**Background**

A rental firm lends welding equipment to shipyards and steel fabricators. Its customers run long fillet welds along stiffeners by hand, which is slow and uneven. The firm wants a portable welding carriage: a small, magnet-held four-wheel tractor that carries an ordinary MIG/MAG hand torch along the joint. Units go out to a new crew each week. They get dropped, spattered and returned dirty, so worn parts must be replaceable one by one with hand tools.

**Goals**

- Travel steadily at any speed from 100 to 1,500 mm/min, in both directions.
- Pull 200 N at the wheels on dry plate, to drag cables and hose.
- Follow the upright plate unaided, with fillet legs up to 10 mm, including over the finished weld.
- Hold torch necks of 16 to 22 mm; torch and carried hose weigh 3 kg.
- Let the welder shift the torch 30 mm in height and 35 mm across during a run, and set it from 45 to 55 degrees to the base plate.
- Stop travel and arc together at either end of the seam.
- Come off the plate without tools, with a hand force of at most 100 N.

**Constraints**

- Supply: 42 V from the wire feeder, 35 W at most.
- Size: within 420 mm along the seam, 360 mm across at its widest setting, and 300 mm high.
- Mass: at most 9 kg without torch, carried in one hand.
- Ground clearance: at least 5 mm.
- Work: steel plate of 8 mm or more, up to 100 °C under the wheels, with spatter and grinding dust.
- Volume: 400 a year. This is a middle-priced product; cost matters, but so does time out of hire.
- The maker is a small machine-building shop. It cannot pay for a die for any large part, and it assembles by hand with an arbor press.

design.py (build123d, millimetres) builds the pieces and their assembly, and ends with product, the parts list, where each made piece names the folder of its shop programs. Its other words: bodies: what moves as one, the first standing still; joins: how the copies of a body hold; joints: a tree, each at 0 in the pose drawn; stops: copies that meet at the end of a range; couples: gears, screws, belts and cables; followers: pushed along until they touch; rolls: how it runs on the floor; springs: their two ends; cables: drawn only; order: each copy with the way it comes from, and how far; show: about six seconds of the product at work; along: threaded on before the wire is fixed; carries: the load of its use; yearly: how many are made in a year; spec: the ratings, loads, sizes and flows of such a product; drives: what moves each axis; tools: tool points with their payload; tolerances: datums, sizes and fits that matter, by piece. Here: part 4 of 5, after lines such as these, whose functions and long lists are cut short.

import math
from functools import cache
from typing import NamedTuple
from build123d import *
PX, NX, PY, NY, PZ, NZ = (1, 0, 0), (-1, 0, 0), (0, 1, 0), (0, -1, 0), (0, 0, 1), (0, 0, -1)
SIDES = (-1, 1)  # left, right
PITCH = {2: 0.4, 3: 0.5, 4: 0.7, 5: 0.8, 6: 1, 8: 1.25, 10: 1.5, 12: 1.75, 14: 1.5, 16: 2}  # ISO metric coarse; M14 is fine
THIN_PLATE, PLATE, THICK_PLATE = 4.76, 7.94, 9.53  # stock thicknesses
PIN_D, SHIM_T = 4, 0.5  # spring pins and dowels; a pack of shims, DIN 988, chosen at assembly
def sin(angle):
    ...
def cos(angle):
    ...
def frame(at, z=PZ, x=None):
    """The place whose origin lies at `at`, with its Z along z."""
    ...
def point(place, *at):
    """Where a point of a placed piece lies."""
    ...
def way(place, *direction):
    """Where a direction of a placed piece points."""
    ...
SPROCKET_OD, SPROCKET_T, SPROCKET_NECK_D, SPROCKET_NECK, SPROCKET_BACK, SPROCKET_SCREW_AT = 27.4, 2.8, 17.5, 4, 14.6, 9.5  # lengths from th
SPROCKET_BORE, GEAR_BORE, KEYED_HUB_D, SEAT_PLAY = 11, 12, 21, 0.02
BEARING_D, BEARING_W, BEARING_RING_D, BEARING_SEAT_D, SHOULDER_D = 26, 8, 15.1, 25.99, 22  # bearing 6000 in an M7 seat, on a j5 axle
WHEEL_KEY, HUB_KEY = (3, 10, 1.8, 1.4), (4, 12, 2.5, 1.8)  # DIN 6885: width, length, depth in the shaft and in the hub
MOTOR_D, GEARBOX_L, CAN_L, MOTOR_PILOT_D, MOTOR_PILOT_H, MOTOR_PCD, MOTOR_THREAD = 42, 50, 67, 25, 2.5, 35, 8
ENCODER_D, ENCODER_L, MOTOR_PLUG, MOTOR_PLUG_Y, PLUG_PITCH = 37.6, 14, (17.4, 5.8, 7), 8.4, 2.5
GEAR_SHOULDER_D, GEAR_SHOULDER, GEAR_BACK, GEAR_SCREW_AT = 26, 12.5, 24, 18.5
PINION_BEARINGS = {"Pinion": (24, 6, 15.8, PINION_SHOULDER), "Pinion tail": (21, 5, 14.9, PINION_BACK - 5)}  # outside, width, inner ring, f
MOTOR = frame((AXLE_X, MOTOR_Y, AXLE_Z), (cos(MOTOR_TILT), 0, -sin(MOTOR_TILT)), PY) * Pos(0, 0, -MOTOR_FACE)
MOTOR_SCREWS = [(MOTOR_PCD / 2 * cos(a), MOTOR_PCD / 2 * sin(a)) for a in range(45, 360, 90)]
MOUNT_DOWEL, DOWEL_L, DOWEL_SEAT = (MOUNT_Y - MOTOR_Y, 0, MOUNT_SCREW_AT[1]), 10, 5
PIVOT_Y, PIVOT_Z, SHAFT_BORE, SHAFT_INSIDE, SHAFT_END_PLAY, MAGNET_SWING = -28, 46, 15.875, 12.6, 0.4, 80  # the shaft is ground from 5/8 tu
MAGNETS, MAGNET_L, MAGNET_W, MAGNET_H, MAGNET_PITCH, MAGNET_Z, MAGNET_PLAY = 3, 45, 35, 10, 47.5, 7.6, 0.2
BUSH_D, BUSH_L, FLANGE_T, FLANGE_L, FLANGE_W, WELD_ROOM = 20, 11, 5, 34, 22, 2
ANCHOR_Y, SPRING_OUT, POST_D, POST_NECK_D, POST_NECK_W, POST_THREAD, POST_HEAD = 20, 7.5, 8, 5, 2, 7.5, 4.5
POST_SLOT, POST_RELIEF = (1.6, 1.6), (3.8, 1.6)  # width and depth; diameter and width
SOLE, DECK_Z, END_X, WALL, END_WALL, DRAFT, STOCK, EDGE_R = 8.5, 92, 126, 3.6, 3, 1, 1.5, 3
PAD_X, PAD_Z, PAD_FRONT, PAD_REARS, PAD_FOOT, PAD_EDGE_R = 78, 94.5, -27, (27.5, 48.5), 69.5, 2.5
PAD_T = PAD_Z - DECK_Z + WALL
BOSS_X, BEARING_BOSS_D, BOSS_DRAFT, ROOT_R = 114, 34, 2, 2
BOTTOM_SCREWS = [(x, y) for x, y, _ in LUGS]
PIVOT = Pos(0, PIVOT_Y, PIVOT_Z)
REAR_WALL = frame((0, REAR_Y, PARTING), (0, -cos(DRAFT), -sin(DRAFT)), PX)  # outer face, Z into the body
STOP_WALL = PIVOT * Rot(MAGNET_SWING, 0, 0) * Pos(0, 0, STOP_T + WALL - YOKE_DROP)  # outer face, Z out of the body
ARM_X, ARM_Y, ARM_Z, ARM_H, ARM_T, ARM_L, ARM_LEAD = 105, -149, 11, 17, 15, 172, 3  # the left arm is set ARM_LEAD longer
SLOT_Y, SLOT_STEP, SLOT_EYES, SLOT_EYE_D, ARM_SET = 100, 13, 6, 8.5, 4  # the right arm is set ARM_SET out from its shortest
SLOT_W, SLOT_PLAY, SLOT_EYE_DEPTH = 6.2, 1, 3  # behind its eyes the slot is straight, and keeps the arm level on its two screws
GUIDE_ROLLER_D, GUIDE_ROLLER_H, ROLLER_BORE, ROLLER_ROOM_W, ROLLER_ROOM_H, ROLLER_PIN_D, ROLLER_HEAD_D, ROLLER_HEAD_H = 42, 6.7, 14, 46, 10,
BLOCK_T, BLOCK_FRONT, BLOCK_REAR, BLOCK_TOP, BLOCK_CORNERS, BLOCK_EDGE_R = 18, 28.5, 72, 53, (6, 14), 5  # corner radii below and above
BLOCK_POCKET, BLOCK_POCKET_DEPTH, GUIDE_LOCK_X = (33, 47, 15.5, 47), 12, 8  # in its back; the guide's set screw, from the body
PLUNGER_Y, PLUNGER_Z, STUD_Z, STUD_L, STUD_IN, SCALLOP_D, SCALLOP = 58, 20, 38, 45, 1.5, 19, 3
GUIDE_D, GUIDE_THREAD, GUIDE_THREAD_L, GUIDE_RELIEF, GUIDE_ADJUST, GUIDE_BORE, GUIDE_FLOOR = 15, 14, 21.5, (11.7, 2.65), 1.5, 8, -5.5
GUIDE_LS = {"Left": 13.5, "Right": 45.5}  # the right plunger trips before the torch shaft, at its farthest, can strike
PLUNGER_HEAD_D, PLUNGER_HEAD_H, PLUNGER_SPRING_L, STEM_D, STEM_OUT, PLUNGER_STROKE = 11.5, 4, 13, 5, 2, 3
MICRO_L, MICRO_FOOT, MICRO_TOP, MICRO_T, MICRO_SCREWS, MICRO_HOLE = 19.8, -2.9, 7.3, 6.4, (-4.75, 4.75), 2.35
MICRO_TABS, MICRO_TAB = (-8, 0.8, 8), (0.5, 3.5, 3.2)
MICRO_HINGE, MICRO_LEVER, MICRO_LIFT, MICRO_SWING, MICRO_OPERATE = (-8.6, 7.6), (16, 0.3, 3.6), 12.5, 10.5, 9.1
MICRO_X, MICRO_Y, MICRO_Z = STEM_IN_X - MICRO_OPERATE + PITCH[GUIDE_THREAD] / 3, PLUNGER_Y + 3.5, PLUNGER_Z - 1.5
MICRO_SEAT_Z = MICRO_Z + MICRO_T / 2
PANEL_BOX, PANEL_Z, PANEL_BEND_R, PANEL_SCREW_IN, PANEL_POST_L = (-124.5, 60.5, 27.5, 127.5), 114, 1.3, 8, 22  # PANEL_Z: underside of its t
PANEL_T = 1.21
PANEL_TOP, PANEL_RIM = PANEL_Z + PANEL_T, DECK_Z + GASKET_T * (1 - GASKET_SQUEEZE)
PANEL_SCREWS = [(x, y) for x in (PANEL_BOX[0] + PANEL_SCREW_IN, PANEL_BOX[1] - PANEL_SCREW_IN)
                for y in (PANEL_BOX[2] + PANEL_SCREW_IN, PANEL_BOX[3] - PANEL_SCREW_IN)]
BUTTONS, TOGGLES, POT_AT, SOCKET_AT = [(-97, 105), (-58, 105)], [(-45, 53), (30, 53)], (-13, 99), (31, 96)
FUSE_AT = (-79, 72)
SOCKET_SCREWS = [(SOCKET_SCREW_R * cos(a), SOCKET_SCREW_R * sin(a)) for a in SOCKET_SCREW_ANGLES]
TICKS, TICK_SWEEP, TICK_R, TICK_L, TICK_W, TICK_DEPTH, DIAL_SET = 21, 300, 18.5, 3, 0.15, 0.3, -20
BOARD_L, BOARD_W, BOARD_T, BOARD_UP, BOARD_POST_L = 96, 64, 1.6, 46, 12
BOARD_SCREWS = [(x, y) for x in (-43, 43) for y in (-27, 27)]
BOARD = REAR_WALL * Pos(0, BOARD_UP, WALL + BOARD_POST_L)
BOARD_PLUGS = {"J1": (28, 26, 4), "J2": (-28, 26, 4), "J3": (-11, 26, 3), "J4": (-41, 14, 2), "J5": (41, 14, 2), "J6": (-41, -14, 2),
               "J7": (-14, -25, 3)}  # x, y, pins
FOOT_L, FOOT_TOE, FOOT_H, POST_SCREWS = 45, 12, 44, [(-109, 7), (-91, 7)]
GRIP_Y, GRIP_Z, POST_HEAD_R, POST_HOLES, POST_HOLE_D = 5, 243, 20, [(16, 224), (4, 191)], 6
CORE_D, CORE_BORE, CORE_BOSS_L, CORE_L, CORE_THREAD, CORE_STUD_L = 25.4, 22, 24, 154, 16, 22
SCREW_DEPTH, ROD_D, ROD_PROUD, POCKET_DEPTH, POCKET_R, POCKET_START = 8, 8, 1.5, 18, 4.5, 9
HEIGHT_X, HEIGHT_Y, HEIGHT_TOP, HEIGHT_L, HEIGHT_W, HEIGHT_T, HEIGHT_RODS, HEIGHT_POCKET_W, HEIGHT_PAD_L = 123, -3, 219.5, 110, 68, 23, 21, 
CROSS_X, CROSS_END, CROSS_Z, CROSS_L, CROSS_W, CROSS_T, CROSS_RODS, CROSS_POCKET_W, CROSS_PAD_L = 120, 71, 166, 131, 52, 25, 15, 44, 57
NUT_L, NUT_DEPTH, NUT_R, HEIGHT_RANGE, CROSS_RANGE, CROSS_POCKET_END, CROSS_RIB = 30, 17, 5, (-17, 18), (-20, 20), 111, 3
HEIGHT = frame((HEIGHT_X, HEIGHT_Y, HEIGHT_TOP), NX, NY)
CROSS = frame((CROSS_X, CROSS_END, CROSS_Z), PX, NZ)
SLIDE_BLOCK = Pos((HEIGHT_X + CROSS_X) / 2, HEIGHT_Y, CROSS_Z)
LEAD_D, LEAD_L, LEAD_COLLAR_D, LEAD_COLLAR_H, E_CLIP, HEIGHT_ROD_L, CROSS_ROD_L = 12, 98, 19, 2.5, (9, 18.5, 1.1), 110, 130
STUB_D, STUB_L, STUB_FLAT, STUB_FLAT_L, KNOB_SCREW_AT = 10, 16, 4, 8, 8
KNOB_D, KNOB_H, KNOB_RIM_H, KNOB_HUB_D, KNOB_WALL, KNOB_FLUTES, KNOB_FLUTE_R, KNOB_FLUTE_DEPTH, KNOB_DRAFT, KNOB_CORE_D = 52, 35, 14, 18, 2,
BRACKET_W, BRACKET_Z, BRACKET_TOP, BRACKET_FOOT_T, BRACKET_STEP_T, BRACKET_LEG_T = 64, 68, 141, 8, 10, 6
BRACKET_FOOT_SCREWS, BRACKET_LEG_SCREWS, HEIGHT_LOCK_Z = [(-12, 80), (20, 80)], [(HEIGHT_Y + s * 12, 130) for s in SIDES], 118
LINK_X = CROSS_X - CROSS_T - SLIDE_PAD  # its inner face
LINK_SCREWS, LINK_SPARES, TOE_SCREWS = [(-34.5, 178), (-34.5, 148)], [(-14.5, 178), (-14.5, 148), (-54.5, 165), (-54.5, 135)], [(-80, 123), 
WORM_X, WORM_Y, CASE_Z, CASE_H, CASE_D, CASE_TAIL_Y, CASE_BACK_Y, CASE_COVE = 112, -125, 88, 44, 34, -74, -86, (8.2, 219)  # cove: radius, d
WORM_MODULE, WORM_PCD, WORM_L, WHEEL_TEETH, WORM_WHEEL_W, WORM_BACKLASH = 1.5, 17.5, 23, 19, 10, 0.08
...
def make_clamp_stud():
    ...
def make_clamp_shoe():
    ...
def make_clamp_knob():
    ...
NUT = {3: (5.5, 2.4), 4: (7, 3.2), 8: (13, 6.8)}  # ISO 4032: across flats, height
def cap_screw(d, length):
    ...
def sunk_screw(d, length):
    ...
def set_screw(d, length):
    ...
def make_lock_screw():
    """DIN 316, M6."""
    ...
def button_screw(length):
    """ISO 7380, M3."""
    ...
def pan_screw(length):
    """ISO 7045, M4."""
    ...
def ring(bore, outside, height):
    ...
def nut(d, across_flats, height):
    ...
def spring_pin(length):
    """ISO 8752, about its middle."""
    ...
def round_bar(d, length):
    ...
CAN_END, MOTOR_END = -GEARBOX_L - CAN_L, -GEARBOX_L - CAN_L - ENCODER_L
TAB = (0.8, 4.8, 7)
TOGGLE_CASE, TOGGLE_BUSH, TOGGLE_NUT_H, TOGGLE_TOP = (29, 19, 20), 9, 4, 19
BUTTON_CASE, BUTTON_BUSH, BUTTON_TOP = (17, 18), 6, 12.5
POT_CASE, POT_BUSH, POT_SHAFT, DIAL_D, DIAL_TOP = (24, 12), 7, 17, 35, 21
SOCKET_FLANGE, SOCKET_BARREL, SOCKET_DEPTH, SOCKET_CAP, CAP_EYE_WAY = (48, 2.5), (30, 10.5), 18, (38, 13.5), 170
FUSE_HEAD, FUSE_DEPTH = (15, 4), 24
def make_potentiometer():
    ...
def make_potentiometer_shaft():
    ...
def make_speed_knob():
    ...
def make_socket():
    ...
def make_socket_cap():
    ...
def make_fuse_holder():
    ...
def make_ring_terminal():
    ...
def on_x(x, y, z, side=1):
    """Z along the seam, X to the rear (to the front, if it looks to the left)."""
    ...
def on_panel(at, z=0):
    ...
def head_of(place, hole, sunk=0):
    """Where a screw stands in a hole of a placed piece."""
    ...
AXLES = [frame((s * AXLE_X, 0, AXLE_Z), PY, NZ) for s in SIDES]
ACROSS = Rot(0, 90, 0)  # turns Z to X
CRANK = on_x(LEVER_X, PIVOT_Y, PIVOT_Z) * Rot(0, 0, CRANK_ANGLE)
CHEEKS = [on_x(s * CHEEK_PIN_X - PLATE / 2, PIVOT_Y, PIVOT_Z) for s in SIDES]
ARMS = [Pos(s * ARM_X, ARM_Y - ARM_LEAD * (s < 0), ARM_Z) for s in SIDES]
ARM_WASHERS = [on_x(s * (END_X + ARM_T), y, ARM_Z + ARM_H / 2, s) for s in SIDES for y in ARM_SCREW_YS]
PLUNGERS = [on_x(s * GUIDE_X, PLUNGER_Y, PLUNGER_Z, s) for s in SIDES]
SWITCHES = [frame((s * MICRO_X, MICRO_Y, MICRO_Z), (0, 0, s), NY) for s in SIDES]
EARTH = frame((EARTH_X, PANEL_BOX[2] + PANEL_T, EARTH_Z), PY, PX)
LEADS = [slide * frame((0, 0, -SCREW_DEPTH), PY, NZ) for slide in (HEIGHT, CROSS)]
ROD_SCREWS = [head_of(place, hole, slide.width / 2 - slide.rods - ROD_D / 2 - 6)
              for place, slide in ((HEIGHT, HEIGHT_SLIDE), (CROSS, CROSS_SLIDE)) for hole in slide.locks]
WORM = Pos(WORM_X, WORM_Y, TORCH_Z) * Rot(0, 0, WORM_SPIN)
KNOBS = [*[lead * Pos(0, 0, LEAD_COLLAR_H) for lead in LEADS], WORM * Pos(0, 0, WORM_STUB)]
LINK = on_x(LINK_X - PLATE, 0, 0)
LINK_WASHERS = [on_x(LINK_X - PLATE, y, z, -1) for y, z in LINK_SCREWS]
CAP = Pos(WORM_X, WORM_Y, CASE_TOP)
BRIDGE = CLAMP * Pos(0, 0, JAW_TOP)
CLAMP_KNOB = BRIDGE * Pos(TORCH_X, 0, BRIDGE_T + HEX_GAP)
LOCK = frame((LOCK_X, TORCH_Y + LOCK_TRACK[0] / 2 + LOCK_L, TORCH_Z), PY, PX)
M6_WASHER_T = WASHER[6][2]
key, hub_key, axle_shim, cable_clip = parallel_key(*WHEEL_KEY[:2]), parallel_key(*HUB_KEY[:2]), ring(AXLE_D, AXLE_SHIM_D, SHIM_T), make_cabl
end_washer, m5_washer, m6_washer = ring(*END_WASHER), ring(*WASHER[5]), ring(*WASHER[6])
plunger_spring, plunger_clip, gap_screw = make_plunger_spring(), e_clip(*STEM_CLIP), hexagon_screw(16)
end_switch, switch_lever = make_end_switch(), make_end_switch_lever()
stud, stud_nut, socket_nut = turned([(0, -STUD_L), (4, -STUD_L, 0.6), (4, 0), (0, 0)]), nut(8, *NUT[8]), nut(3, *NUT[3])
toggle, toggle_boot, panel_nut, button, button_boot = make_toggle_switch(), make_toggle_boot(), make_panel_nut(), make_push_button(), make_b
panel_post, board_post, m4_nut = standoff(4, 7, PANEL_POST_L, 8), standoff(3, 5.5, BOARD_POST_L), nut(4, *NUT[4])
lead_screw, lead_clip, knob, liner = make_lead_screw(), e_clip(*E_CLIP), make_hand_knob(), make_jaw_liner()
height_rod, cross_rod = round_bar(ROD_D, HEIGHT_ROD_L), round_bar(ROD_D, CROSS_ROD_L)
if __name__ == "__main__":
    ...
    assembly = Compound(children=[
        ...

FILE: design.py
        *[frame((s * (END_X + GUIDE_LOCK_X), PLUNGER_Y + GUIDE_THREAD / 2 + 6, PLUNGER_Z), PY) * set_screw(4, 6) for s in SIDES],  # Guide screw
        PLUNGERS[0] * make_left_stop_plunger(),  # Left stop plunger-1
        PLUNGERS[1] * make_right_stop_plunger(),  # Right stop plunger-1
        *[place * Pos(0, 0, GUIDE_FLOOR) * plunger_spring for place in PLUNGERS],  # Plunger spring
        *[place * Pos(0, 0, STEM_GROOVE[0]) * plunger_clip for place in PLUNGERS],  # Plunger clip
        *[on_x(s * (BOSS_X + STUD_IN + STUD_L), PLUNGER_Y, STUD_Z, s) * stud for s in SIDES],  # Block stud
        *[on_x(s * (END_X + BLOCK_T - SCALLOP), PLUNGER_Y, STUD_Z, s) * stud_nut for s in SIDES],  # Block nut
        *[place * end_switch for place in SWITCHES],  # End switch
        *[place * switch_lever for place in SWITCHES],  # End switch lever
        *[frame((s * MICRO_X, MICRO_Y + y, MICRO_SEAT_Z - MICRO_T), NZ) * cap_screw(2, 10) for s in SIDES for y in MICRO_SCREWS],  # End switch screw

        Pos(0, 0, PANEL_Z) * make_control_panel(),  # Control panel-1
        Pos(0, 0, DECK_Z) * make_panel_gasket(),  # Panel gasket-1
        *[place * cable_clip for place in TIES],  # Cable clip
        *[Pos(x, y, DECK_Z) * panel_post for x, y in PANEL_SCREWS],  # Panel standoff
        *[on_panel(at, PANEL_T) * pan_screw(8) for at in PANEL_SCREWS],  # Panel screw
        *[on_panel(at) * toggle for at in TOGGLES],  # Toggle switch
        *[on_panel(at, PANEL_T) * panel_nut for at in TOGGLES],  # Toggle nut
        *[on_panel(at) * toggle_boot for at in TOGGLES],  # Toggle boot
        on_panel(BUTTONS[0]) * button,  # Start button-1
        on_panel(BUTTONS[1]) * button,  # Stop button-1
        *[on_panel(at) * button_boot for at in BUTTONS],  # Button boot
        on_panel(POT_AT) * make_potentiometer(),  # Potentiometer-1
        on_panel(POT_AT) * make_potentiometer_shaft(),  # Potentiometer shaft-1
        on_panel(POT_AT, PANEL_T) * nut(8, 13, 4),  # Potentiometer nut-1
        on_panel(POT_AT) * Rot(0, 0, DIAL_SET) * make_speed_knob(),  # Speed knob-1
        on_panel(SOCKET_AT, PANEL_T) * make_socket(),  # Socket-1
        on_panel(SOCKET_AT, PANEL_T) * make_socket_cap(),  # Socket cap-1
        *[on_panel(SOCKET_AT, PANEL_T + SOCKET_FLANGE[1]) * Pos(x, y) * button_screw(8) for x, y in SOCKET_SCREWS],  # Socket screw
        *[on_panel(SOCKET_AT, -NUT[3][1]) * Pos(x, y) * socket_nut for x, y in SOCKET_SCREWS],  # Socket nut
        on_panel(FUSE_AT) * make_fuse_holder(),  # Fuse holder-1
        on_panel(FUSE_AT) * Rot(180, 0, 0) * panel_nut,  # Fuse nut-1
        EARTH * Pos(0, 0, -PANEL_T) * Rot(180, 0, 0) * pan_screw(8),  # Earth screw-1
        EARTH * make_ring_terminal(),  # Earth terminal-1
        EARTH * Pos(0, 0, 0.75) * m4_nut,  # Earth nut-1
        BOARD * make_control_board(),  # Control board-1
        *[BOARD * Pos(x, y, -BOARD_POST_L) * board_post for x, y in BOARD_SCREWS],  # Board standoff
        *[BOARD * Pos(x, y, BOARD_T) * button_screw(6) for x, y in BOARD_SCREWS],  # Board screw

        *[REAR_WALL * frame((x, BOARD_UP + y, 0), NZ) * button_screw(8) for x, y in BOARD_SCREWS],  # Rear wall screw

        Pos() * make_handle_post(),  # Handle post-1
        *[frame((x, y, PAD_Z - PAD_T), NZ) * cap_screw(6, 16) for x, y in POST_SCREWS],  # Handle screw
        on_x(BOSS_END, GRIP_Y, GRIP_Z) * make_handle_core(),  # Handle core-1
        on_x(POST_PARTING, GRIP_Y, GRIP_Z) * make_handle_grip(),  # Handle grip-1

        Pos() * make_slide_bracket(),  # Slide bracket-1
        *[on_x(END_X + BRACKET_FOOT_T, y, z) * cap_screw(6, 20) for y, z in BRACKET_FOOT_SCREWS],  # Bracket foot screw
        *[on_x(BRACKET_LEG_X + BRACKET_LEG_T, y, z) * cap_screw(6, 16) for y, z in BRACKET_LEG_SCREWS],  # Bracket leg screw
        HEIGHT * make_height_housing(),  # Height housing-1
        CROSS * make_cross_housing(),  # Cross housing-1
        SLIDE_BLOCK * make_slide_block(),  # Slide block-1
        *[HEIGHT * frame((s * HEIGHT_RODS, ROD_PROUD, -SCREW_DEPTH), NY) * height_rod for s in SIDES],  # Height rod
        *[CROSS * frame((s * CROSS_RODS, -CROSS_L - ROD_PROUD, -SCREW_DEPTH), PY) * cross_rod for s in SIDES],  # Cross rod
        *[place * set_screw(4, 6) for place in ROD_SCREWS],  # Rod screw
        *[place * lead_screw for place in LEADS],  # Lead screw
        *[place * Pos(0, 0, -CLIP_SEAT - E_CLIP[2]) * lead_clip for place in LEADS],  # Lead screw clip
        *[place * knob for place in KNOBS],  # Hand knob
        *[place * Pos(KNOB_HUB_D / 2, 0, KNOB_SCREW_AT) * ACROSS * set_screw(4, 5) for place in KNOBS],  # Knob screw

        LINK * make_link_plate(),  # Link plate-1
        *[place * m6_washer for place in LINK_WASHERS],  # Link washer
        *[place * Pos(0, 0, M6_WASHER_T) * cap_screw(6, 16) for place in LINK_WASHERS],  # Link screw
        *[on_x(LINK_X - PLATE, y, z, -1) * sunk_screw(4, 16) for y, z in TOE_SCREWS],  # Toe screw
        Pos() * make_worm_housing(),  # Worm housing-1
        on_x(LINK_X, *GREASE_AT, -1) * button_screw(6),  # Grease screw-1
        CAP * make_worm_cap(),  # Worm cap-1
        *[head_of(CAP, hole) * sunk_screw(3, 8) for hole in CAP_HOLES],  # Worm cap screw
        WORM * make_worm(),  # Worm-1
        Pos(WORM_X, WORM_Y, CASE_Z + WORM_FLOOR) * ring(WORM_FOOT_D, WORM_SHIM_D, SHIM_T),  # Worm shim-1
        TORCH_AXIS * make_worm_wheel(),  # Worm wheel-1
        TORCH_AXIS * make_wheel_cover(),  # Wheel cover-1
        LOCK * make_lock_screw(),  # Lock screw-1
        TORCH_AXIS * make_shaft_collar(),  # Shaft collar-1
        head_of(Pos(), CASE_PIN_HOLE, CASE_PIN_HOLE.depth) * round_bar(LIMIT_PIN_D, LIMIT_PIN_L),  # Limit pin-1
        TORCH_AXIS * Pos(TORCH_FLAT, 0, BALL_X) * ACROSS * make_ball_screw(),  # Ball screw-1
        TORCH_AXIS * make_torch_shaft(),  # Torch shaft-1

        CLAMP * make_torch_jaw(),  # Torch jaw-1
        CLAMP * frame((JAW_PIN_X, 0, 0), PY) * spring_pin(30),  # Jaw pin-1
        *[CLAMP * Pos(TORCH_X, 0, VEE_Z) * Rot(0, 0, turn) * Rot(0, -45, 0) * Pos(LINER_FROM, 0, 0) * liner for turn in (180, 0)],  # Jaw liner
        BRIDGE * make_clamp_bridge(),  # Clamp bridge-1
        *[BRIDGE * Pos(x, y, BRIDGE_T - BRIDGE_SINK) * cap_screw(5, 12) for x, y in BRIDGE_SCREWS],  # Bridge screw
        CLAMP * Pos(TORCH_X, 0, SHOE_Z + SHOE_T) * make_clamp_stud(),  # Clamp stud-1
        CLAMP * Pos(TORCH_X, 0, SHOE_Z) * make_clamp_shoe(),  # Clamp shoe-1
        CLAMP_KNOB * make_clamp_knob(),  # Clamp knob-1
        CLAMP_KNOB * Pos(CLAMP_STUD_D / 2 + 10, 0, HEX_T / 2) * ACROSS * set_screw(4, 10),  # Clamp knob screw-1
    ])


# ---------------------------------------------------------------- product
AL, AL_SHEET, CAST_AL = "aluminium 6061-T6", "aluminium 5052-H32", "aluminium A356"
HARD_AL, STEEL, FREE_STEEL, BRASS = "aluminium 7075-T6", "mild steel S235", "free-cutting steel 11SMnPb30", "brass C360"
SILVER, ZINC, BLACK = "#c4c3c8 paint", "zinc steel", "#1c1a1a paint"


def thread(d, start, end, male=True, pitch=None):
    return {"male": male, "d": d, "pitch": pitch or PITCH[d], "from": list(start), "to": list(end)}


def taps(holes):
    return [thread(h.d, h.at, [round(a + h.depth * w, 3) for a, w in zip(h.at, h.along)], False) for h in holes if h.kind == "tap"]


def along_z(d, z0, z1, male=True, pitch=None):
    return [thread(d, (0, 0, z0), (0, 0, z1), male, pitch)]


def hub_thread(bore, z):
    return [thread(4, (KEYED_HUB_D / 2, 0, z), (bore / 2 + HUB_KEY[3], 0, z), False)]


def made(name, material, finish, threads=()):
    return name, {"folder": name.lower().replace(" ", "_"), "material": material, "finish": finish, **({"threads": threads} if threads else {})}


def bought(name, sold_as, finish=None, material=None, grams=None, threads=None, **more):
    facts = {"finish": finish, "material": material, "grams": grams, "threads": threads}
    return name, {"bought": sold_as, **{k: v for k, v in facts.items() if v}, **more}


def copies(name, *numbers):
    return [f"{name}-{n}" for n in numbers]


def put(names, way=None, travel=40, **more):
    return {"put": [names] if isinstance(names, str) else names, **({"from": list(way), "travel": travel} if way else {}), **more}


def joint(name, kind, on, moves, at, axis, **more):
    return {"name": name, "type": kind, "on": on, "moves": moves, "at": list(at), "axis": list(axis), **more}


def lead(colour, start, *points):
    """A 0.34 mm2 wire from terminal to terminal. A terminal is its place and the way that the wire leaves it."""
    at, heading = points[-1]
    stops = (start, *points[:-1], (at, [-v for v in heading]))
    return {"d": 1.3, "finish": f"{colour} plastic", "through": [["frame", [round(v, 1) for v in at], list(heading)] for at, heading in stops]}


def plug(name, pin):
    x, y, pins = BOARD_PLUGS[name]
    return point(BOARD, x + (pin - (pins + 1) / 2) * PLUG_PITCH, y, BOARD_T), NY


def tab(at, x, y, depth):
    return (at[0] + x, at[1] + y, PANEL_Z - depth - TAB[2]), NZ


def bight(x, z, way=1):
    """Slack under the panel, so that it can be tilted up and its plugs pulled."""
    return ((x - 6 * way, 76, z), NY), ((x, 62, z), (way, 0, 0)), ((x + 6 * way, 76, z), PY)


def motor_pin(n):
    return point(MOTOR, (n - 3.5) * PLUG_PITCH, MOTOR_PLUG_Y, MOTOR_END - MOTOR_PLUG[2]), way(MOTOR, *NZ)


def through_clip(n, across, out, sense=1):
    """A wire's way through a cable clip."""
    return point(TIES[n], across, 0, out), way(TIES[n], 0, sense, 0)


def end_switch_lead(side, k):
    """From the sleeved tab (normally closed, then common) under the switch, and up the end wall."""
    x, y, z = side * (MICRO_X + MICRO_FOOT - MICRO_TAB[1] / 2), MICRO_Y - MICRO_TABS[2 - 2 * k], SOLE + 4 - 1.6 * k
    clip = through_clip(side > 0, 1.2 - 2.4 * k, 4, -side)
    return (((x, y, MICRO_Z - MICRO_TAB[2] / 2), NZ), *[((x, y - 7, z), NY)] * k, ((x + 2 * side, 48, z), (0.5 * side, -0.87, 0)),
            ((*clip[0][:2], 24), PZ), clip)


def socket_pin(n):
    return (SOCKET_AT[0] + 6 * cos(72 * n), SOCKET_AT[1] + 6 * sin(72 * n), PANEL_TOP - SOCKET_DEPTH - 6), NZ


GEAR_MOTOR = "planetary gear motor 42 mm, 24 V DC 18 W, 168:1, 18 rpm, 5 N m, with Hall encoder, suppressed with chokes and capacitors"
POT = "rotary potentiometer 24 mm, 10k linear, splined shaft, M8"
END_SWITCH = "subminiature microswitch 20 x 10 x 6.4 with hinge lever and solder tabs, 5 A 250 V"
PIECES = dict([
    made("Body", CAST_AL, SILVER, taps(BODY_HOLES)),
    made("Bottom plate", AL_SHEET, "aluminium"),
    made("Heat plate", AL_SHEET, "aluminium"),
    made("Heat sheet", "silicone", "#9a3b24 rubber"),
    made("Chain strip", "phenolic laminate", "#a8431f plastic"),
    made("Spatter guard", "brass C260", "brass"),
    made("Axle", "alloy steel 42CrMo4", "steel"),
    made("Wheel hub", AL, "aluminium"),
    made("Tyre", "rubber FKM", "black rubber"),
    made("Motor bracket", AL, "aluminium"),
    made("Chain tensioner", "phenolic laminate", "#a8431f plastic"),
    made("Pivot bush", BRASS, "brass"),
    made("Magnet shaft", "alloy steel 42CrMo4", ZINC),
    made("Lever plate", STEEL, "#9c8660 zinc steel"),
    made("Magnet lever", AL, SILVER),
    made("Magnet cheek", AL, "aluminium", taps(CHEEK_EDGE_HOLES)),
    made("Magnet yoke", STEEL, ZINC, taps(YOKE_HOLES)),
    made("Magnet stop", AL, "aluminium"),
    made("Spring crank", STEEL, ZINC, taps(CRANK_HOLES)),
    made("Crank post", FREE_STEEL, ZINC, along_z(5, -POST_RELIEF[1], -POST_THREAD)),
    made("Anchor post", FREE_STEEL, ZINC, along_z(5, -POST_RELIEF[1], -POST_THREAD)),
    made("Toggle spring", "spring steel", "steel"),
    made("Left guide arm", AL, SILVER),
    made("Right guide arm", AL, SILVER),
    made("Guide roller", HARD_AL, "aluminium"),
    made("Roller pin", FREE_STEEL, ZINC),
    made("Left stop block", AL, SILVER, taps(mirrored(BLOCK_HOLES))),
    made("Right stop block", AL, SILVER, taps(BLOCK_HOLES)),
    *[made(f"{hand} plunger guide", AL, "aluminium", along_z(GUIDE_THREAD, -GUIDE_RELIEF[1], -GUIDE_THREAD_L)) for hand in GUIDE_LS],
    *[made(f"{hand} stop plunger", FREE_STEEL, "blackened steel") for hand in GUIDE_LS],
    made("Plunger spring", "spring steel", "steel"),
    made("Control panel", AL_SHEET, "#b4b3b6 paint"),
    made("Panel gasket", "foam", "#8f8e92 rubber"),
    made("Control board", "FR4", "green"),
    made("Handle post", CAST_AL, SILVER, taps([POST_BOSS_HOLE])),
    made("Handle core", AL, "aluminium", along_z(CORE_THREAD, -CORE_RELIEF[1], -CORE_STUD_L)),
    made("Handle grip", "rubber EPDM", "#221e1e rubber"),
    made("Slide bracket", AL, SILVER),
    made("Height housing", AL, SILVER),
    made("Cross housing", AL, SILVER),
    made("Slide block", BRASS, "brass", taps(HEIGHT_NUT_HOLES + CROSS_NUT_HOLES)),
    made("Lead screw", FREE_STEEL, ZINC, along_z(LEAD_D, LEAD_THREAD_END, -LEAD_L)),
    made("Hand knob", "aluminium A380", "chrome"),
    made("Link plate", AL, SILVER),
    made("Worm housing", AL, SILVER),
    made("Worm cap", AL, SILVER),
    made("Worm", "steel C45", "steel"),
    made("Worm wheel", "phosphor bronze", "bronze"),
    made("Wheel cover", AL, "aluminium"),
    made("Shaft collar", BRASS, "brass", taps([COLLAR_HOLE])),
    made("Ball screw", FREE_STEEL, "chrome", along_z(6, 0, BALL_THREAD - 1)),
    made("Torch shaft", HARD_AL, "aluminium"),
    made("Torch jaw", AL, BLACK),
    made("Jaw liner", "phenolic laminate", "#a8431f plastic"),
    made("Clamp bridge", HARD_AL, BLACK, taps(BRIDGE_HOLES)),
    made("Clamp stud", BRASS, "brass", along_z(CLAMP_STUD_D, 0, CLAMP_STUD_L)),
    made("Clamp shoe", "phenolic laminate", "#a8431f plastic"),
    made("Clamp knob", AL, BLACK, taps(HEX_HOLES)),

    bought("Gear motor", GEAR_MOTOR, "steel", "steel", 690, [thread(4, (x, y, 0), (x, y, -MOTOR_THREAD), False) for x, y in MOTOR_SCREWS]),
    bought("Motor shaft", GEAR_MOTOR, "steel", "steel", 12),
    bought("Bevel pinion", "straight bevel gear m1.25, 14 teeth, case-hardened, hub 12 m5 x 20, D bore 8 x 7", "blackened steel",
           "case-hardening steel 16MnCr5"),
    bought("Bevel gear", "straight bevel gear m1.25, 24 teeth, case-hardened, bore 12, keyway 4, tapped M4", "blackened steel", "case-hardening steel 16MnCr5",
           threads=hub_thread(GEAR_BORE, GEAR_SCREW_AT)),
    bought("Sprocket", "sprocket 04C, 12 teeth, bore 11, keyway 4, tapped M4", "blackened steel", "steel C45",
           threads=hub_thread(SPROCKET_BORE, SPROCKET_SCREW_AT)),
    bought("Chain", "roller chain 04C-1, 70 pitches, with connecting link", "steel", "steel", 62),
    bought("Bearing inner ring", "BEARING 6000"),
    bought("Bearing outer ring", "BEARING 6000"),
    *[bought(f"{name} bearing {part} ring", size) for name, size in zip(PINION_BEARINGS, ("BEARING 6901", "BEARING 6801")) for part in ("inner", "outer")],
    bought("Axle shim", "shim ring 10 x 16 x 0.5, steel, DIN 988", "steel", "steel"),
    bought("Worm shim", "shim ring 8 x 14 x 0.5, steel, DIN 988", "steel", "steel"),
    bought("Circlip", "shaft circlip DIN 471 10 x 1, groove 9.6 x 1.1", "blackened steel", "spring steel", 0.43, flexible=True),
    bought("Key", "parallel key DIN6885 A 3 x 3 x 10, steel C45", "steel", "steel C45", 0.66),
    bought("Hub key", "parallel key DIN6885 A 4 x 4 x 12, steel C45", "steel", "steel C45"),
    bought("Guide screw", "soft-point grub screw M4 x 6, for locking threads", "blackened steel", "steel", threads=along_z(4, 0, -6)),
    bought("Lock screw", "wing screw M6 x 16, DIN 316, zinc steel", ZINC, "steel", threads=along_z(6, 0, -LOCK_L)),
    bought("Cable clip", "push-mount cable clip, nylon, for a 4.8 hole in a wall to 3.6", "black plastic", "PA6", flexible=True),
    bought("Wheel washer", "large or penny washer M4, 16 x 1.2, zinc steel", ZINC, "steel"),
    bought("Magnet", "neodymium block magnet N48SH 45 x 35 x 10", "chrome", "neodymium", 118),
    *[bought(name, f"roll pin ISO 8752, 4 x {length}", "blackened steel", "spring steel")
      for name, length in (("Cheek pin", 26), ("Crank pin", 24), ("Jaw pin", 30))],
    bought("Height rod", "hardened and ground shaft 8 h6 x 110", "steel", "steel"),
    bought("Cross rod", "hardened and ground shaft 8 h6 x 130", "steel", "steel"),
    bought("End switch", END_SWITCH, "black plastic", "PBT", 1.6),
    bought("End switch lever", END_SWITCH, "stainless steel", "stainless spring steel 301", 0.15),
    bought("Toggle switch", "toggle switch M12, on-off-on, DPDT, short lever, 10 A 250 V", "black plastic", "PA6", 26, along_z(12, 0.5, TOGGLE_BUSH, pitch=1)),
    *[bought(name, "flanged panel nut M12 x 1", "chrome", "brass", threads=along_z(12, 0, TOGGLE_NUT_H, False, 1)) for name in ("Toggle nut", "Fuse nut")],
    bought("Toggle boot", "screw-on sealing boot for toggle switches, M12 x 1", "#2f78d0 rubber", "silicone",
           threads=along_z(12, PANEL_T + TOGGLE_NUT_H, TOGGLE_BUSH + 0.2, False, 1)),
    *[bought(name, f"panel push button M12, momentary, {contact}, 3 A 250 V", "black plastic", "PA6", 9, along_z(12, 0.5, BUTTON_BUSH, pitch=1))
      for name, contact in (("Start button", "1 NO"), ("Stop button", "1 NC"))],
    bought("Button boot", "screw-on sealing cap for push buttons, M12 x 1", "#262020 rubber", "silicone",
           threads=along_z(12, PANEL_T, BUTTON_BUSH + 0.2, False, 1)),
    bought("Potentiometer", POT, ZINC, "steel", 16, along_z(8, 0.5, POT_BUSH, pitch=0.75)),
    bought("Potentiometer shaft", POT, "aluminium", "aluminium", 1.6),
    bought("Speed knob", "skirted pointer knob 35 mm, push-on for a splined 6 mm shaft", "#161414 plastic", "ABS"),
    bought("Socket", "circular flange socket, 5 pins, 10 A 250 V, M30 x 1.5", "chrome", "zinc", 55,
           along_z(SOCKET_BARREL[0], SOCKET_FLANGE[1] + 1, SOCKET_BARREL[1], pitch=1.5)),
    bought("Socket cap", "screw-on dust cap M30 x 1.5", "#2a2424 plastic", "PA6",
           threads=along_z(SOCKET_BARREL[0], SOCKET_FLANGE[1] + 2, SOCKET_BARREL[1], False, 1.5)),
    bought("Fuse holder", "panel fuse holder M12 with fuse 5 x 20, T 2 A 250 V", "black plastic", "PA6", 6, along_z(12, -9, 0, pitch=1)),
    bought("Earth terminal", "bare crimp ring terminal M4, 0.5-1.5 mm2", "tin", "copper", 0.56),
    bought("Panel standoff", "male-female hexagon standoff M4 x 22 + 8, 7 across flats, aluminium", "aluminium", "aluminium",
           threads=along_z(4, 0, -8) + along_z(4, PANEL_POST_L, PANEL_POST_L - 10, False)),
    bought("Board standoff", "brass pillar M3 x 12, tapped through", "brass", "brass",
           threads=along_z(3, 0, BOARD_POST_L / 2, False) + along_z(3, BOARD_POST_L, BOARD_POST_L / 2, False)),
    bought("Lever screw", "ISO10642 M6x14", "#c9b272 zinc steel"),
    *[bought(name, size, ZINC) for size, names in {
        "ISO4762 M2x10": ["End switch screw"], "ISO4762 M4x12": ["Wheel screw"], "ISO4762 M4x16": ["Yoke screw"], "ISO4762 M4x25": ["Motor screw"],
        "ISO4762 M5x10": ["Guard screw"], "ISO4762 M5x12": ["Motor bracket screw"], "ISO4762 M5x16": ["Tensioner screw"],
        "ISO4762 M6x16": ["Handle screw", "Bracket leg screw", "Link screw"],
        "ISO4762 M6x20": ["Bracket foot screw"], "ISO4762 M6x25": ["Arm screw"], "ISO7380 M3x6": ["Board screw", "Grease screw"],
        "ISO7380 M3x8": ["Bottom screw", "Socket screw", "Rear wall screw"],
        "ISO7045 M4x8": ["Panel screw", "Earth screw"], "ISO7045 M4x12": ["Stop screw"], "ISO10642 M3x8": ["Worm cap screw"], "ISO10642 M4x16": ["Toe screw"],
        "ISO4026 M4x4": ["Hub screw"], "ISO4026 M4x5": ["Knob screw"], "ISO4026 M4x6": ["Rod screw"], "ISO4026 M4x10": ["Clamp knob screw"],
        "ISO4017 M4x16": ["Gap screw"],
        "ISO7089 M5": ["Guard washer"], "ISO7089 M6": ["Arm washer", "Link washer"], "ISO4032 M3": ["Socket nut"], "ISO4032 M4": ["Earth nut", "Gap nut"],
        "ISO4032 M8": ["Block nut"],
        "ISO4035 M8x0.75": ["Potentiometer nut"], "ROD M8x45": ["Block stud"], "ISO2338 4x10": ["Dowel"], "ISO2338 6x12": ["Limit pin"],
        "DIN6799 4": ["Plunger clip"], "DIN6799 9": ["Lead screw clip"]}.items() for name in names],
    bought("Bridge screw", "ISO4762 M5x12", "blackened steel"),
])

HANDS = {"left": 1, "right": 2}  # the copy's number on that side
WHEEL_PARTS = ("Bearing inner ring", "Axle shim", "Circlip", "Key", "Wheel hub", "Tyre", "Wheel washer", "Wheel screw")
MAGNET_BLOCKS, CABLE_CLIPS = copies("Magnet", *range(1, MAGNETS + 1)), copies("Cable clip", *range(1, len(TIES) + 1))
BODIES = {
    "frame": ["Body-1"],
    **{f"{hand} axle": [f"Axle-{n}", f"Sprocket-{n}", f"Hub key-{n}", f"Hub screw-{n}",
                        *[c for name in WHEEL_PARTS for c in copies(name, 2 * n - 1, 2 * n)], *["Bevel gear-1", "Hub key-3", "Hub screw-3"] * (n - 1)]
       for hand, n in HANDS.items()},
    "motor shaft": ["Motor shaft-1", "Bevel pinion-1", *[f"{name} bearing inner ring-1" for name in PINION_BEARINGS]],
    "magnet": ["Magnet shaft-1", "Lever plate-1", "Magnet lever-1", "Magnet yoke-1", "Spring crank-1", "Crank pin-1", "Crank post-1",
               *copies("Yoke screw", 1, 2, 3, 4),
               *MAGNET_BLOCKS, *[c for name in ("Lever screw", "Magnet cheek", "Cheek pin", "Gap screw", "Gap nut") for c in copies(name, 1, 2)]],
    **{f"{hand} arm": [f"{hand.title()} guide arm-1", f"Roller pin-{n}"] for hand, n in HANDS.items()},
    **{f"{hand} roller": [f"Guide roller-{n}"] for hand, n in HANDS.items()},
    **{f"{hand} plunger": [f"{hand.title()} stop plunger-1", f"Plunger clip-{n}"] for hand, n in HANDS.items()},
    **{f"{hand} switch": [f"End switch lever-{n}"] for hand, n in HANDS.items()},
    "speed knob": ["Potentiometer shaft-1", "Speed knob-1"],
    **{f"{name} screw": [f"Lead screw-{n}", f"Lead screw clip-{n}", f"Hand knob-{n}", f"Knob screw-{n}"] for name, n in (("height", 1), ("cross", 2))},
    "slide block": ["Slide block-1"],
    "cross slide": ["Cross housing-1", "Link plate-1", "Worm housing-1", "Worm cap-1", "Worm shim-1", "Wheel cover-1", "Limit pin-1", "Grease screw-1",
                    *copies("Rod screw", 3, 4),
                    *[c for name in ("Cross rod", "Link washer", "Link screw", "Toe screw", "Worm cap screw") for c in copies(name, 1, 2)]],
    "worm": ["Worm-1", "Hand knob-3", "Knob screw-3"],
    "lock screw": ["Lock screw-1"],
    "worm wheel": ["Worm wheel-1", "Shaft collar-1", "Ball screw-1"],
    "torch holder": ["Torch shaft-1", "Torch jaw-1", "Jaw pin-1", "Clamp bridge-1", *copies("Jaw liner", 1, 2), *copies("Bridge screw", 1, 2)],
    "clamp screw": ["Clamp stud-1", "Clamp shoe-1", "Clamp knob-1", "Clamp knob screw-1"],
}

TURN_MM, UNLOCKED = PITCH[LEAD_D] / 360, {"angle lock": 180}
TILT_RANGE = [angle - TORCH_ANGLE for angle in TORCH_RANGE]
ARM_RANGES = [[out - 2 * SLOT_STEP - SLOT_PLAY, out + SLOT_PLAY] for out in (ARM_SET + ARM_LEAD, ARM_SET)]
SHAFT_RANGE = [BALL_X + 3 - TORCH_FLAT_XS[1], SLEEVE_LEFT - JAW_END - SHOULDER_RING_L]
CLAMP_RANGE = [round(mm * 360 / PITCH[CLAMP_STUD_D]) for mm in (-HEX_GAP, JAW_TOP - SHOE_Z - SHOE_T)]
JOINTS = [
    *[joint(f"{hand} axle", "hinge", "frame", f"{hand} axle", point(AXLES[n - 1], 0, 0, 0), PY) for hand, n in HANDS.items()],
    joint("motor shaft", "hinge", "frame", "motor shaft", point(MOTOR, 0, 0, 0), way(MOTOR, *PZ)),
    joint("magnet lever", "hinge", "frame", "magnet", point(PIVOT, 0, 0, 0), PX, range=[0, MAGNET_SWING]),
    *[joint(f"{hand} arm", "slide", "frame", f"{hand} arm", point(ARM_WASHERS[2 * n - 1], 0, 0, 0), PY, range=ARM_RANGES[n - 1],
            holds_by=[f"Arm washer-{2 * n}", f"{hand.title()} guide arm-1"])
      for hand, n in HANDS.items()],
    *[joint(f"{hand} roller", "hinge", f"{hand} arm", f"{hand} roller", point(ARMS[n - 1], 0, 0, ROLLER_HEAD_H), PZ) for hand, n in HANDS.items()],
    *[joint(f"{hand} plunger", "slide", "frame", f"{hand} plunger", point(PLUNGERS[n - 1], 0, 0, PLUNGER_SEAT), way(PLUNGERS[n - 1], *NZ),
            range=[0, PLUNGER_STROKE]) for hand, n in HANDS.items()],
    *[joint(f"{hand} switch", "hinge", "frame", f"{hand} switch", point(SWITCHES[n - 1], *MICRO_HINGE, 0), way(SWITCHES[n - 1], *NZ), range=[0, MICRO_SWING])
      for hand, n in HANDS.items()],
    joint("speed knob", "hinge", "frame", "speed knob", (*POT_AT, PANEL_TOP), PZ, range=[TICK_ANGLES[0] - DIAL_SET, TICK_ANGLES[-1] - DIAL_SET],
          holds_by=["Potentiometer-1", "Potentiometer shaft-1"]),
    joint("height knob", "hinge", "frame", "height screw", point(LEADS[0], 0, 0, 0), PZ, range=sorted(round(-mm / TURN_MM) for mm in HEIGHT_RANGE)),
    joint("height slide", "slide", "frame", "slide block", point(SLIDE_BLOCK, NUT_AXIS, 0, NUT_UP), PZ, range=list(HEIGHT_RANGE)),
    joint("cross slide", "slide", "slide block", "cross slide", point(SLIDE_BLOCK, -NUT_AXIS, NUT_BACK, 0), PY, range=list(CROSS_RANGE)),
    joint("cross knob", "hinge", "cross slide", "cross screw", point(LEADS[1], 0, 0, 0), PY, range=[round(mm / TURN_MM) for mm in CROSS_RANGE]),
    joint("angle lock", "screw", "cross slide", "lock screw", (LOCK_X, LOCK_SEAT_Y, TORCH_Z), PY, pitch=PITCH[6], range=[0, 3600], comes_out=True),
    joint("angle knob", "hinge", "cross slide", "worm", point(WORM, 0, 0, 0), PZ, range=[angle * WHEEL_TEETH for angle in TILT_RANGE], after=UNLOCKED),
    joint("torch angle", "hinge", "cross slide", "worm wheel", (WORM_X, TORCH_Y, TORCH_Z), PX, range=TILT_RANGE, after=UNLOCKED,
          holds_by=["Lock screw-1", "Worm wheel-1"]),
    joint("torch shift", "slide", "worm wheel", "torch holder", (BALL_X, TORCH_Y, TORCH_Z), PX, range=SHAFT_RANGE, holds_by=["Ball screw-1", "Torch shaft-1"]),
    joint("torch clamp", "screw", "torch holder", "clamp screw", point(BRIDGE, TORCH_X, 0, 0), way(CLAMP, *PZ), pitch=PITCH[CLAMP_STUD_D], range=CLAMP_RANGE),
]
STOPS = [{"joint": name, "at": at, "between": [a, b]} for name, at, a, b in [
    ("magnet lever", 0, "Gap screw-1", "Body-1"), ("magnet lever", MAGNET_SWING, "Magnet yoke-1", "Magnet stop-1"),
    *[(f"{hand} arm", at, f"{hand.title()} guide arm-1", f"Arm screw-{2 * n - k}") for hand, n in HANDS.items() for k, at in enumerate(ARM_RANGES[n - 1])],
    *[(f"{hand} plunger", at, name, f"{hand.title()} plunger guide-1") for hand, n in HANDS.items()
      for at, name in ((0, f"Plunger clip-{n}"), (PLUNGER_STROKE, f"{hand.title()} stop plunger-1"))],
    *[("height slide", at, "Slide block-1", "Height housing-1") for at in HEIGHT_RANGE],
    *[("cross slide", at, "Cross housing-1", "Slide block-1") for at in CROSS_RANGE],
    *[("torch angle", at, "Shaft collar-1", "Limit pin-1") for at in TILT_RANGE], ("angle lock", 0, "Lock screw-1", "Worm wheel-1"),
    ("torch shift", SHAFT_RANGE[0], "Torch shaft-1", "Ball screw-1"), ("torch shift", SHAFT_RANGE[1], "Torch shaft-1", "Worm wheel-1"),
    ("torch clamp", CLAMP_RANGE[0], "Clamp knob-1", "Clamp bridge-1"), ("torch clamp", CLAMP_RANGE[1], "Clamp shoe-1", "Clamp bridge-1")]]

# Wheel, motor and yoke screws, the set screws, the handle core and the clamp knob go in with thread lock
JOINS = [
    ["Heat plate-1", "Bottom plate-1", "weld"],  # spot welds
    ["Heat sheet-1", "Heat plate-1", "glue"], ["Lever plate-1", "Magnet shaft-1", "weld"], ["Handle grip-1", "Handle core-1", "press"],
    *[[f"Tyre-{n}", f"Wheel hub-{n}", "overmould"] for n in range(1, 5)], *[[f"Bearing outer ring-{n}", "Body-1", "press"] for n in range(1, 5)],
    *[[f"Bearing inner ring-{n}", f"Axle-{(n + 1) // 2}", "press"] for n in range(1, 5)],  # a push fit (j5) between circlips
    *[join for hand, n in HANDS.items() for join in (
        [f"Pivot bush-{n}", "Body-1", "press"], [f"Roller pin-{n}", f"{hand.title()} guide arm-1", "press"],
        [f"Jaw liner-{n}", "Torch jaw-1", "glue"], [f"Cheek pin-{n}", "Magnet shaft-1", "press"])],
    *[[magnet, "Magnet yoke-1", "glue"] for magnet in MAGNET_BLOCKS],
    *[[f"{name} bearing {part} ring-1", seat, "press"] for name in PINION_BEARINGS
      for part, seat in (("outer", "Motor bracket-1"), ("inner", "Bevel pinion-1"))],
    *[[clip, "Body-1", "snap"] for clip in CABLE_CLIPS], ["Chain strip-1", "Bottom plate-1", "glue"], ["Panel gasket-1", "Body-1", "glue"],
    ["Crank pin-1", "Magnet shaft-1", "press"], ["Jaw pin-1", "Torch shaft-1", "press"], ["Wheel cover-1", "Worm housing-1", "press"],
    ["Dowel-1", "Motor bracket-1", "press"],
    ["Limit pin-1", "Worm housing-1", "press"], ["Speed knob-1", "Potentiometer shaft-1", "press"], ["Clamp shoe-1", "Clamp stud-1", "glue"],
]

FOUR, OUT = (1, 2, 3, 4), {1: NX, 2: PX}
FRONTS, REARS = (1, 3), (2, 4)  # wheels
AXLE_KEYS = {1: copies("Hub key", 1), 2: copies("Hub key", 2, 3)}
STUD_WAY, TORCH_WAY = way(CLAMP, *PZ), way(CLAMP, *NY)
ORDER = [
    put("Body-1"),
    {"group": "handle", "steps": [put("Handle post-1"), put("Handle core-1", PX, 25), put("Handle grip-1", PX, 190)]}, put("@handle", PZ),
    put(copies("Handle screw", 1, 2), NZ, 100),
    put("Magnet stop-1", way(STOP_WALL, *NZ), 20), put(copies("Stop screw", 1, 2), way(STOP_WALL, *PZ), 20),
    *[step for n in (1, 2) for step in (put(f"Pivot bush-{n}", OUT[n], 20), put([f"End switch-{n}", f"End switch lever-{n}"], NZ))],
    put(copies("End switch screw", *FOUR), NZ),
    *[put(clip, way(place, *PZ), 10) for clip, place in zip(CABLE_CLIPS, TIES)],
    *[{"group": f"axle {n}", "steps": [put(f"Axle-{n}"), put(keys, NZ, 10)]} for n, keys in AXLE_KEYS.items()],
    put("Bevel gear-1", NZ, 60),
    *[step for n, keys in AXLE_KEYS.items() for step in (  # the sprocket goes over the axle's tip before that reaches the front wall
        put(f"@axle {n}", PY, 230), put(f"Sprocket-{n}", path=[(0, -95, 0), (0, 0, -60)], aside={name: (0, 50, 0) for name in (f"Axle-{n}", *keys)}))],
    put(copies("Hub screw", 1, 2, 3), NZ, 20),
    *[put([f"Bearing outer ring-{n}", f"Bearing inner ring-{n}"], NY if n in FRONTS else PY, 45) for n in FOUR],  # a sleeve presses on both rings
    {"group": "drive", "steps": [
        put("Motor bracket-1"), put("Dowel-1", PY, 15),
        put(["Pinion tail bearing outer ring-1", "Pinion tail bearing inner ring-1"], way(MOTOR, *PZ), 25),
        {"group": "pinion", "steps": [put("Bevel pinion-1"), put(["Pinion bearing outer ring-1", "Pinion bearing inner ring-1"], way(MOTOR, *NZ), 25)]},
        # A stepped sleeve presses on the pinion and on its bearing's outer ring; an anvil backs the tail bearing's inner ring through the motor's bore
        put("@pinion", way(MOTOR, *PZ), 25), put(["Gear motor-1", "Motor shaft-1"], way(MOTOR, *NZ)), put(copies("Motor screw", *FOUR), way(MOTOR, *PZ)),
        put("Chain tensioner-1", NY, 10), put("Tensioner screw-1", NY, 20)]},
    put("@drive", path=[(0, -DOWEL_SEAT - 1.5, 0), (0, 0, -90)]), put(copies("Motor bracket screw", 1, 2), PY, 45),
    put("Chain-1", in_place="wound"),  # laid round the sprockets and closed by its connecting link
    put(copies("Axle shim", *FRONTS), NY), put(copies("Axle shim", *REARS), PY),
    put(copies("Circlip", *FRONTS), NY), put(copies("Circlip", *REARS), PY), put(copies("Key", *FOUR), NZ, 30),
    *[step for n in FOUR for side in [NY if n in FRONTS else PY] for step in (
        {"group": f"wheel {n}", "steps": [put(f"Wheel hub-{n}"), put(f"Tyre-{n}", in_place="poured")]},  # pressed and vulcanised on its hub
        put(f"@wheel {n}", side), put(f"Wheel washer-{n}", side), put(f"Wheel screw-{n}", side))],
    {"group": "magnet", "steps": [
        put("Magnet yoke-1"), put(MAGNET_BLOCKS, NZ, 30),
        *[step for n in (1, 2) for step in (put(f"Magnet cheek-{n}", OUT[n], 20), put(copies("Yoke screw", 2 * n - 1, 2 * n), OUT[n], 25))],
        put(copies("Gap screw", 1, 2), PZ, 20), put(copies("Gap nut", 1, 2), NZ, 20)]},
    put("@magnet", NZ, 70),
    {"group": "lever", "steps": [put("Magnet shaft-1"), put("Lever plate-1", NX, 15), put("Magnet lever-1", NX, 15), put(copies("Lever screw", 1, 2), NX, 25)]},
    put("@lever", NX, 290),
    put(copies("Cheek pin", 1, 2), way(CHEEKS[0], *CHEEK_PIN_WAY), 60),
    put("Spring crank-1", PX, 20), put("Crank pin-1", way(CRANK, *NY), 25), put(["Crank post-1", "Anchor post-1"], PX, 20), put("Toggle spring-1", PX, 20),
    {"group": "board", "steps": [put("Control board-1"), put(copies("Board standoff", *FOUR), way(BOARD, *NZ), 20),
                                 put(copies("Board screw", *FOUR), way(BOARD, *PZ), 20)]},
    put("@board", path=[[0, -1, 0], [0, 0, -100]]), put(copies("Rear wall screw", *FOUR), way(BOARD, *NZ), 20),
    {"group": "bottom", "steps": [put("Bottom plate-1"), put("Heat plate-1", PZ), put("Heat sheet-1", PY, 10), put("Chain strip-1", PZ, 10)]},
    put("@bottom", NZ, 80), put(copies("Bottom screw", *range(1, len(BOTTOM_SCREWS) + 1)), NZ, 20),
    *[step for hand, n in HANDS.items() for step in (
        {"group": f"{hand} stop", "steps": [
            put(f"{hand.title()} stop block-1"), put(f"{hand.title()} plunger guide-1", OUT[n]), put(f"Guide screw-{n}", PY, 15),
            put(f"Plunger spring-{n}", OUT[n], 60), put(f"{hand.title()} stop plunger-1", OUT[n], 80),
            put(f"Plunger clip-{n}", way(PLUNGERS[n - 1], *NX), 15)]},
        put(f"Block stud-{n}", OUT[n], 20), put(f"@{hand} stop", OUT[n], 50), put(f"Block nut-{n}", OUT[n], 30),
        {"group": f"{hand} arm", "steps": [put(f"{hand.title()} guide arm-1"), put(f"Guide roller-{n}", NZ, 20), put(f"Roller pin-{n}", NZ, 25)]},
        put(f"@{hand} arm", NY, 190), put(copies("Arm washer", 2 * n - 1, 2 * n), OUT[n], 15), put(copies("Arm screw", 2 * n - 1, 2 * n), OUT[n], 35))],
    put("Spatter guard-1", PZ, 60), put(copies("Guard washer", 1, 2), NY, 20), put(copies("Guard screw", 1, 2), NY, 25),
    put("Panel gasket-1", PZ, 10), put(copies("Panel standoff", *FOUR), PZ, 20),
    {"group": "panel", "steps": [
        put("Control panel-1"), put("Earth screw-1", NY, 15), put("Earth terminal-1", PY, 12), put("Earth nut-1", PY, 12),
        put([*copies("Toggle switch", 1, 2), "Start button-1", "Stop button-1"], NZ), put(copies("Toggle nut", 1, 2), PZ, 25),
        put([*copies("Toggle boot", 1, 2), *copies("Button boot", 1, 2)], PZ, 25),
        put(["Potentiometer-1", "Potentiometer shaft-1"], NZ), put("Potentiometer nut-1", PZ, 25), put("Speed knob-1", PZ, 25),
        put(["Socket-1", "Fuse holder-1"], PZ), put(copies("Socket screw", 1, 2, 3), PZ, 20), put([*copies("Socket nut", 1, 2, 3), "Fuse nut-1"], NZ),
        put("Socket cap-1", PZ, 20)]},
    put("@panel", PZ, 45), put(copies("Panel screw", *FOUR), PZ, 15),
    {"group": "slides", "steps": [
        put("Height housing-1"), put("Slide block-1", NX), put(copies("Height rod", 1, 2), PZ, 115), put("Lead screw-1", PZ, 105),
        put("Lead screw clip-1", NX, 25),
        put("Cross housing-1", NX), put(copies("Cross rod", 1, 2), NY, 135), put("Lead screw-2", PY, 105), put("Lead screw clip-2", PX, 25),
        *[put(f"Rod screw-{n}", side, 15) for n, side in zip(FOUR, (PY, NY, PZ, NZ))],
        put("Hand knob-1", PZ, 25), put("Hand knob-2", PY, 25), *[put(f"Knob screw-{n}", way(KNOBS[n - 1], *PX), 30) for n in (1, 2)]]},
    put("Slide bracket-1", PX), put(copies("Bracket foot screw", 1, 2), PX), put("@slides", PZ, 60), put(copies("Bracket leg screw", 1, 2), PX, 25),
    {"group": "clamp", "steps": [
        put("Torch jaw-1"), *[put(f"Jaw liner-{n}", STUD_WAY) for n in (1, 2)], put("Torch shaft-1", PX, 25), put("Jaw pin-1", TORCH_WAY),
        {"group": "bridge", "steps": [put("Clamp bridge-1"), put("Clamp stud-1", STUD_WAY, 25), put("Clamp shoe-1", way(CLAMP, *NZ), 15)]},
        put("@bridge", STUD_WAY), put(copies("Bridge screw", 1, 2), STUD_WAY, 20), put("Clamp knob-1", STUD_WAY, 35), put("Clamp knob screw-1", PX, 20)]},
    {"group": "angle unit", "steps": [
        put("Worm housing-1"), put("Limit pin-1", PX, 15), put("Grease screw-1", NX, 15), put("Worm wheel-1", NX, 70), put("Wheel cover-1", NX, 20),
        put("Shaft collar-1", PX, 35), put("Worm shim-1", PZ, 40),
        put("Worm-1", PZ, 50, lead=WORM_LEAD, at=point(WORM, 0, 0, 0)), put("Worm cap-1", PZ), put(copies("Worm cap screw", 1, 2), PZ, 15),
        put("Hand knob-3", PZ, 25), put("Knob screw-3", way(WORM, *PX), 30), put("Link plate-1", NX, 15), put(copies("Toe screw", 1, 2), NX, 25),
        put("@clamp", NX, 100), put("Ball screw-1", TORCH_WAY, 20), put("Lock screw-1", PY, 20)]},
    put("@angle unit", NY, 80), put(copies("Link washer", 1, 2), NX, 15), put(copies("Link screw", 1, 2), NX, 25),
]

# Rails and wiring
#   42 V, 1 A from the wire feeder: socket, T 2 A fuse, J1, bridge rectifier
#   40 to 58 V behind the rectifier (42 V DC or AC): the motor. U3 measures this bus, and limits the pulses to a mean of 24 V
#   24 V, 0.3 A from the converter module U1: relay coils and U2
#   5 V, 25 mA from the regulator U2: controller U3, speed potentiometer (J3), encoder (J7)
# Gear motor (1.2 A, 3 A stalled): MOSFET Q1 and relay K2, J4, direction toggle with its middle off, motor; K2 shorts it at rest
# U3 holds the encoder's rate at what the potentiometer asks, and ends each pulse at 1.25 A in the shunt R9
# Stop button, both end switches (all normally closed, in series) and a contact of K1 latch both relays: J2, J5, J6
# Both coils return through Q2. U3 opens it at a stall, a lost encoder or a second at the current limit, and so does its reset: travel and arc stop together
# The start button bridges the latch and the end switches, so that the carriage can be driven off an end stop
# Torch trigger pair: relay K1, J1, weld toggle, socket. Earth: socket to the panel's stud
# The plugs on the board and on the motor (JST XH, 3 A) are keyed; the wires are drawn up to their pins
TOGGLE_TABS = [[[tab(at, x, s * 5.25, TOGGLE_CASE[2]) for x in (-9.5, 0, 9.5)] for s in SIDES] for at in TOGGLES]
FUSE_TABS = [((FUSE_AT[0] + s * 2.5, FUSE_AT[1] + TAB[1] / 2, PANEL_Z - FUSE_DEPTH - TAB[2] + 2), PY) for s in SIDES]
CABLES = [
    lead("red", socket_pin(3), ((15, 88, 85), NX), ((-66, 88, 85), NX), FUSE_TABS[1]),
    lead("red", FUSE_TABS[0], ((-68, 91, 86), PX), ((5, 91, 87), PX), *bight(20, 76), plug("J1", 1)),
    lead("blue", socket_pin(2), *bight(22, 74), plug("J1", 2)),
    lead("white", socket_pin(0), *bight(38, 72, -1), plug("J1", 4)),
    lead("white", socket_pin(4), ((32, 76, 82), NY), TOGGLE_TABS[1][1][1]),
    lead("white", TOGGLE_TABS[1][1][0], ((24, 75, 79), PY), plug("J1", 3)),
    lead("#7fb52a", socket_pin(1), ((44, 90, 85), NY), ((45, 72, 96), (0, -0.7, 0.7)), ((47.5, 48, 103), NY), ((34, 37, 104), NX),
         (point(EARTH, 11, 0, 1.65), PX)),
    *[lead(colour, tab(at, s * 4, 0, BUTTON_CASE[1]), ((at[0] + s * 4 + 10, 99, 74 + 1.6 * pin), (0.9, -0.4, 0)), ((-42, 94, 74 + 1.6 * pin), PX),
           *bight(-27, 74 + 1.6 * pin), plug("J2", pin))
      for colour, at, s, pin in (("green", BUTTONS[0], -1, 4), ("green", BUTTONS[0], 1, 3), ("orange", BUTTONS[1], -1, 2), ("orange", BUTTONS[1], 1, 1))],
    *[lead("grey", tab(POT_AT, 7.5 * (pin - 2), 13.5, 5), ((POT_AT[0] + 3 * (pin - 2), 100, 94), (0, -0.9, -0.4)), *bight(-6, 74 + 1.6 * pin), plug("J3", pin))
      for pin in (1, 2, 3)],
    *[lead(colour, TOGGLE_TABS[0][k][1], ((-45 + 2 * s, 72, 81), PY), ((-42 + 2 * s, 97, 70), (0, 0.8, -0.6)), plug("J4", k + 1))
      for k, (s, colour) in enumerate(zip(SIDES, ("red", "black")))],
    *[lead(colour, motor_pin(k + 1), ((-92, 57 + 4 * k, 77), PZ), ((-84, 51 + 7 * k, 83), PX), ((-63, 48 + 10 * k, 81), PX), TOGGLE_TABS[0][k][0])
      for k, colour in enumerate(("red", "black"))],
    *[lead(colour, motor_pin(pin + 2), ((-94, 78 + 2 * pin, 66), (0, 0.8, -0.6)), ((-82, 92, 46 + 2 * pin), (0.8, 0, -0.6)),
           through_clip(3, 2 * pin - 4, 5.2, -1), ((-34, 92, 28 + 2 * pin), (0.9, 0, -0.4)), plug("J7", pin))
      for pin, colour in enumerate(("black", "yellow", "blue"), 1)],
    *[lead(colour, TOGGLE_TABS[0][k][0], ((*TOGGLES[0], 78 - 3 * k), (0.87, -0.48 * s, 0)), TOGGLE_TABS[0][1 - k][2])  # the reversing cross
      for k, (s, colour) in enumerate(zip(SIDES, ("red", "black")))],
    *[lead("brown", *end_switch_lead(1, k), ((110, 42, 67 + 2 * k), (-0.7, 0, 0.7)), through_clip(2, 2.4 * k - 1.2, 4), ((60, 42, 74 + 2 * k), NX),
           ((48 + 2 * k, 62, 68), PY), plug("J5", k + 1)) for k in (0, 1)],
    *[lead("brown", *end_switch_lead(-1, k), ((-111, 50, 51 + 2 * k), (0.4, 0.9, 0)), ((-90, 88, 45 + 2 * k), (0.7, 0.7, 0)), through_clip(3, 2 * k - 1, 3, -1),
           plug("J6", 2 - k)) for k in (0, 1)],
]

SEATS = {BUSH_D: "H7", BEARING_SEAT_D: [-0.011, 0.01]}  # the second is 26 M7
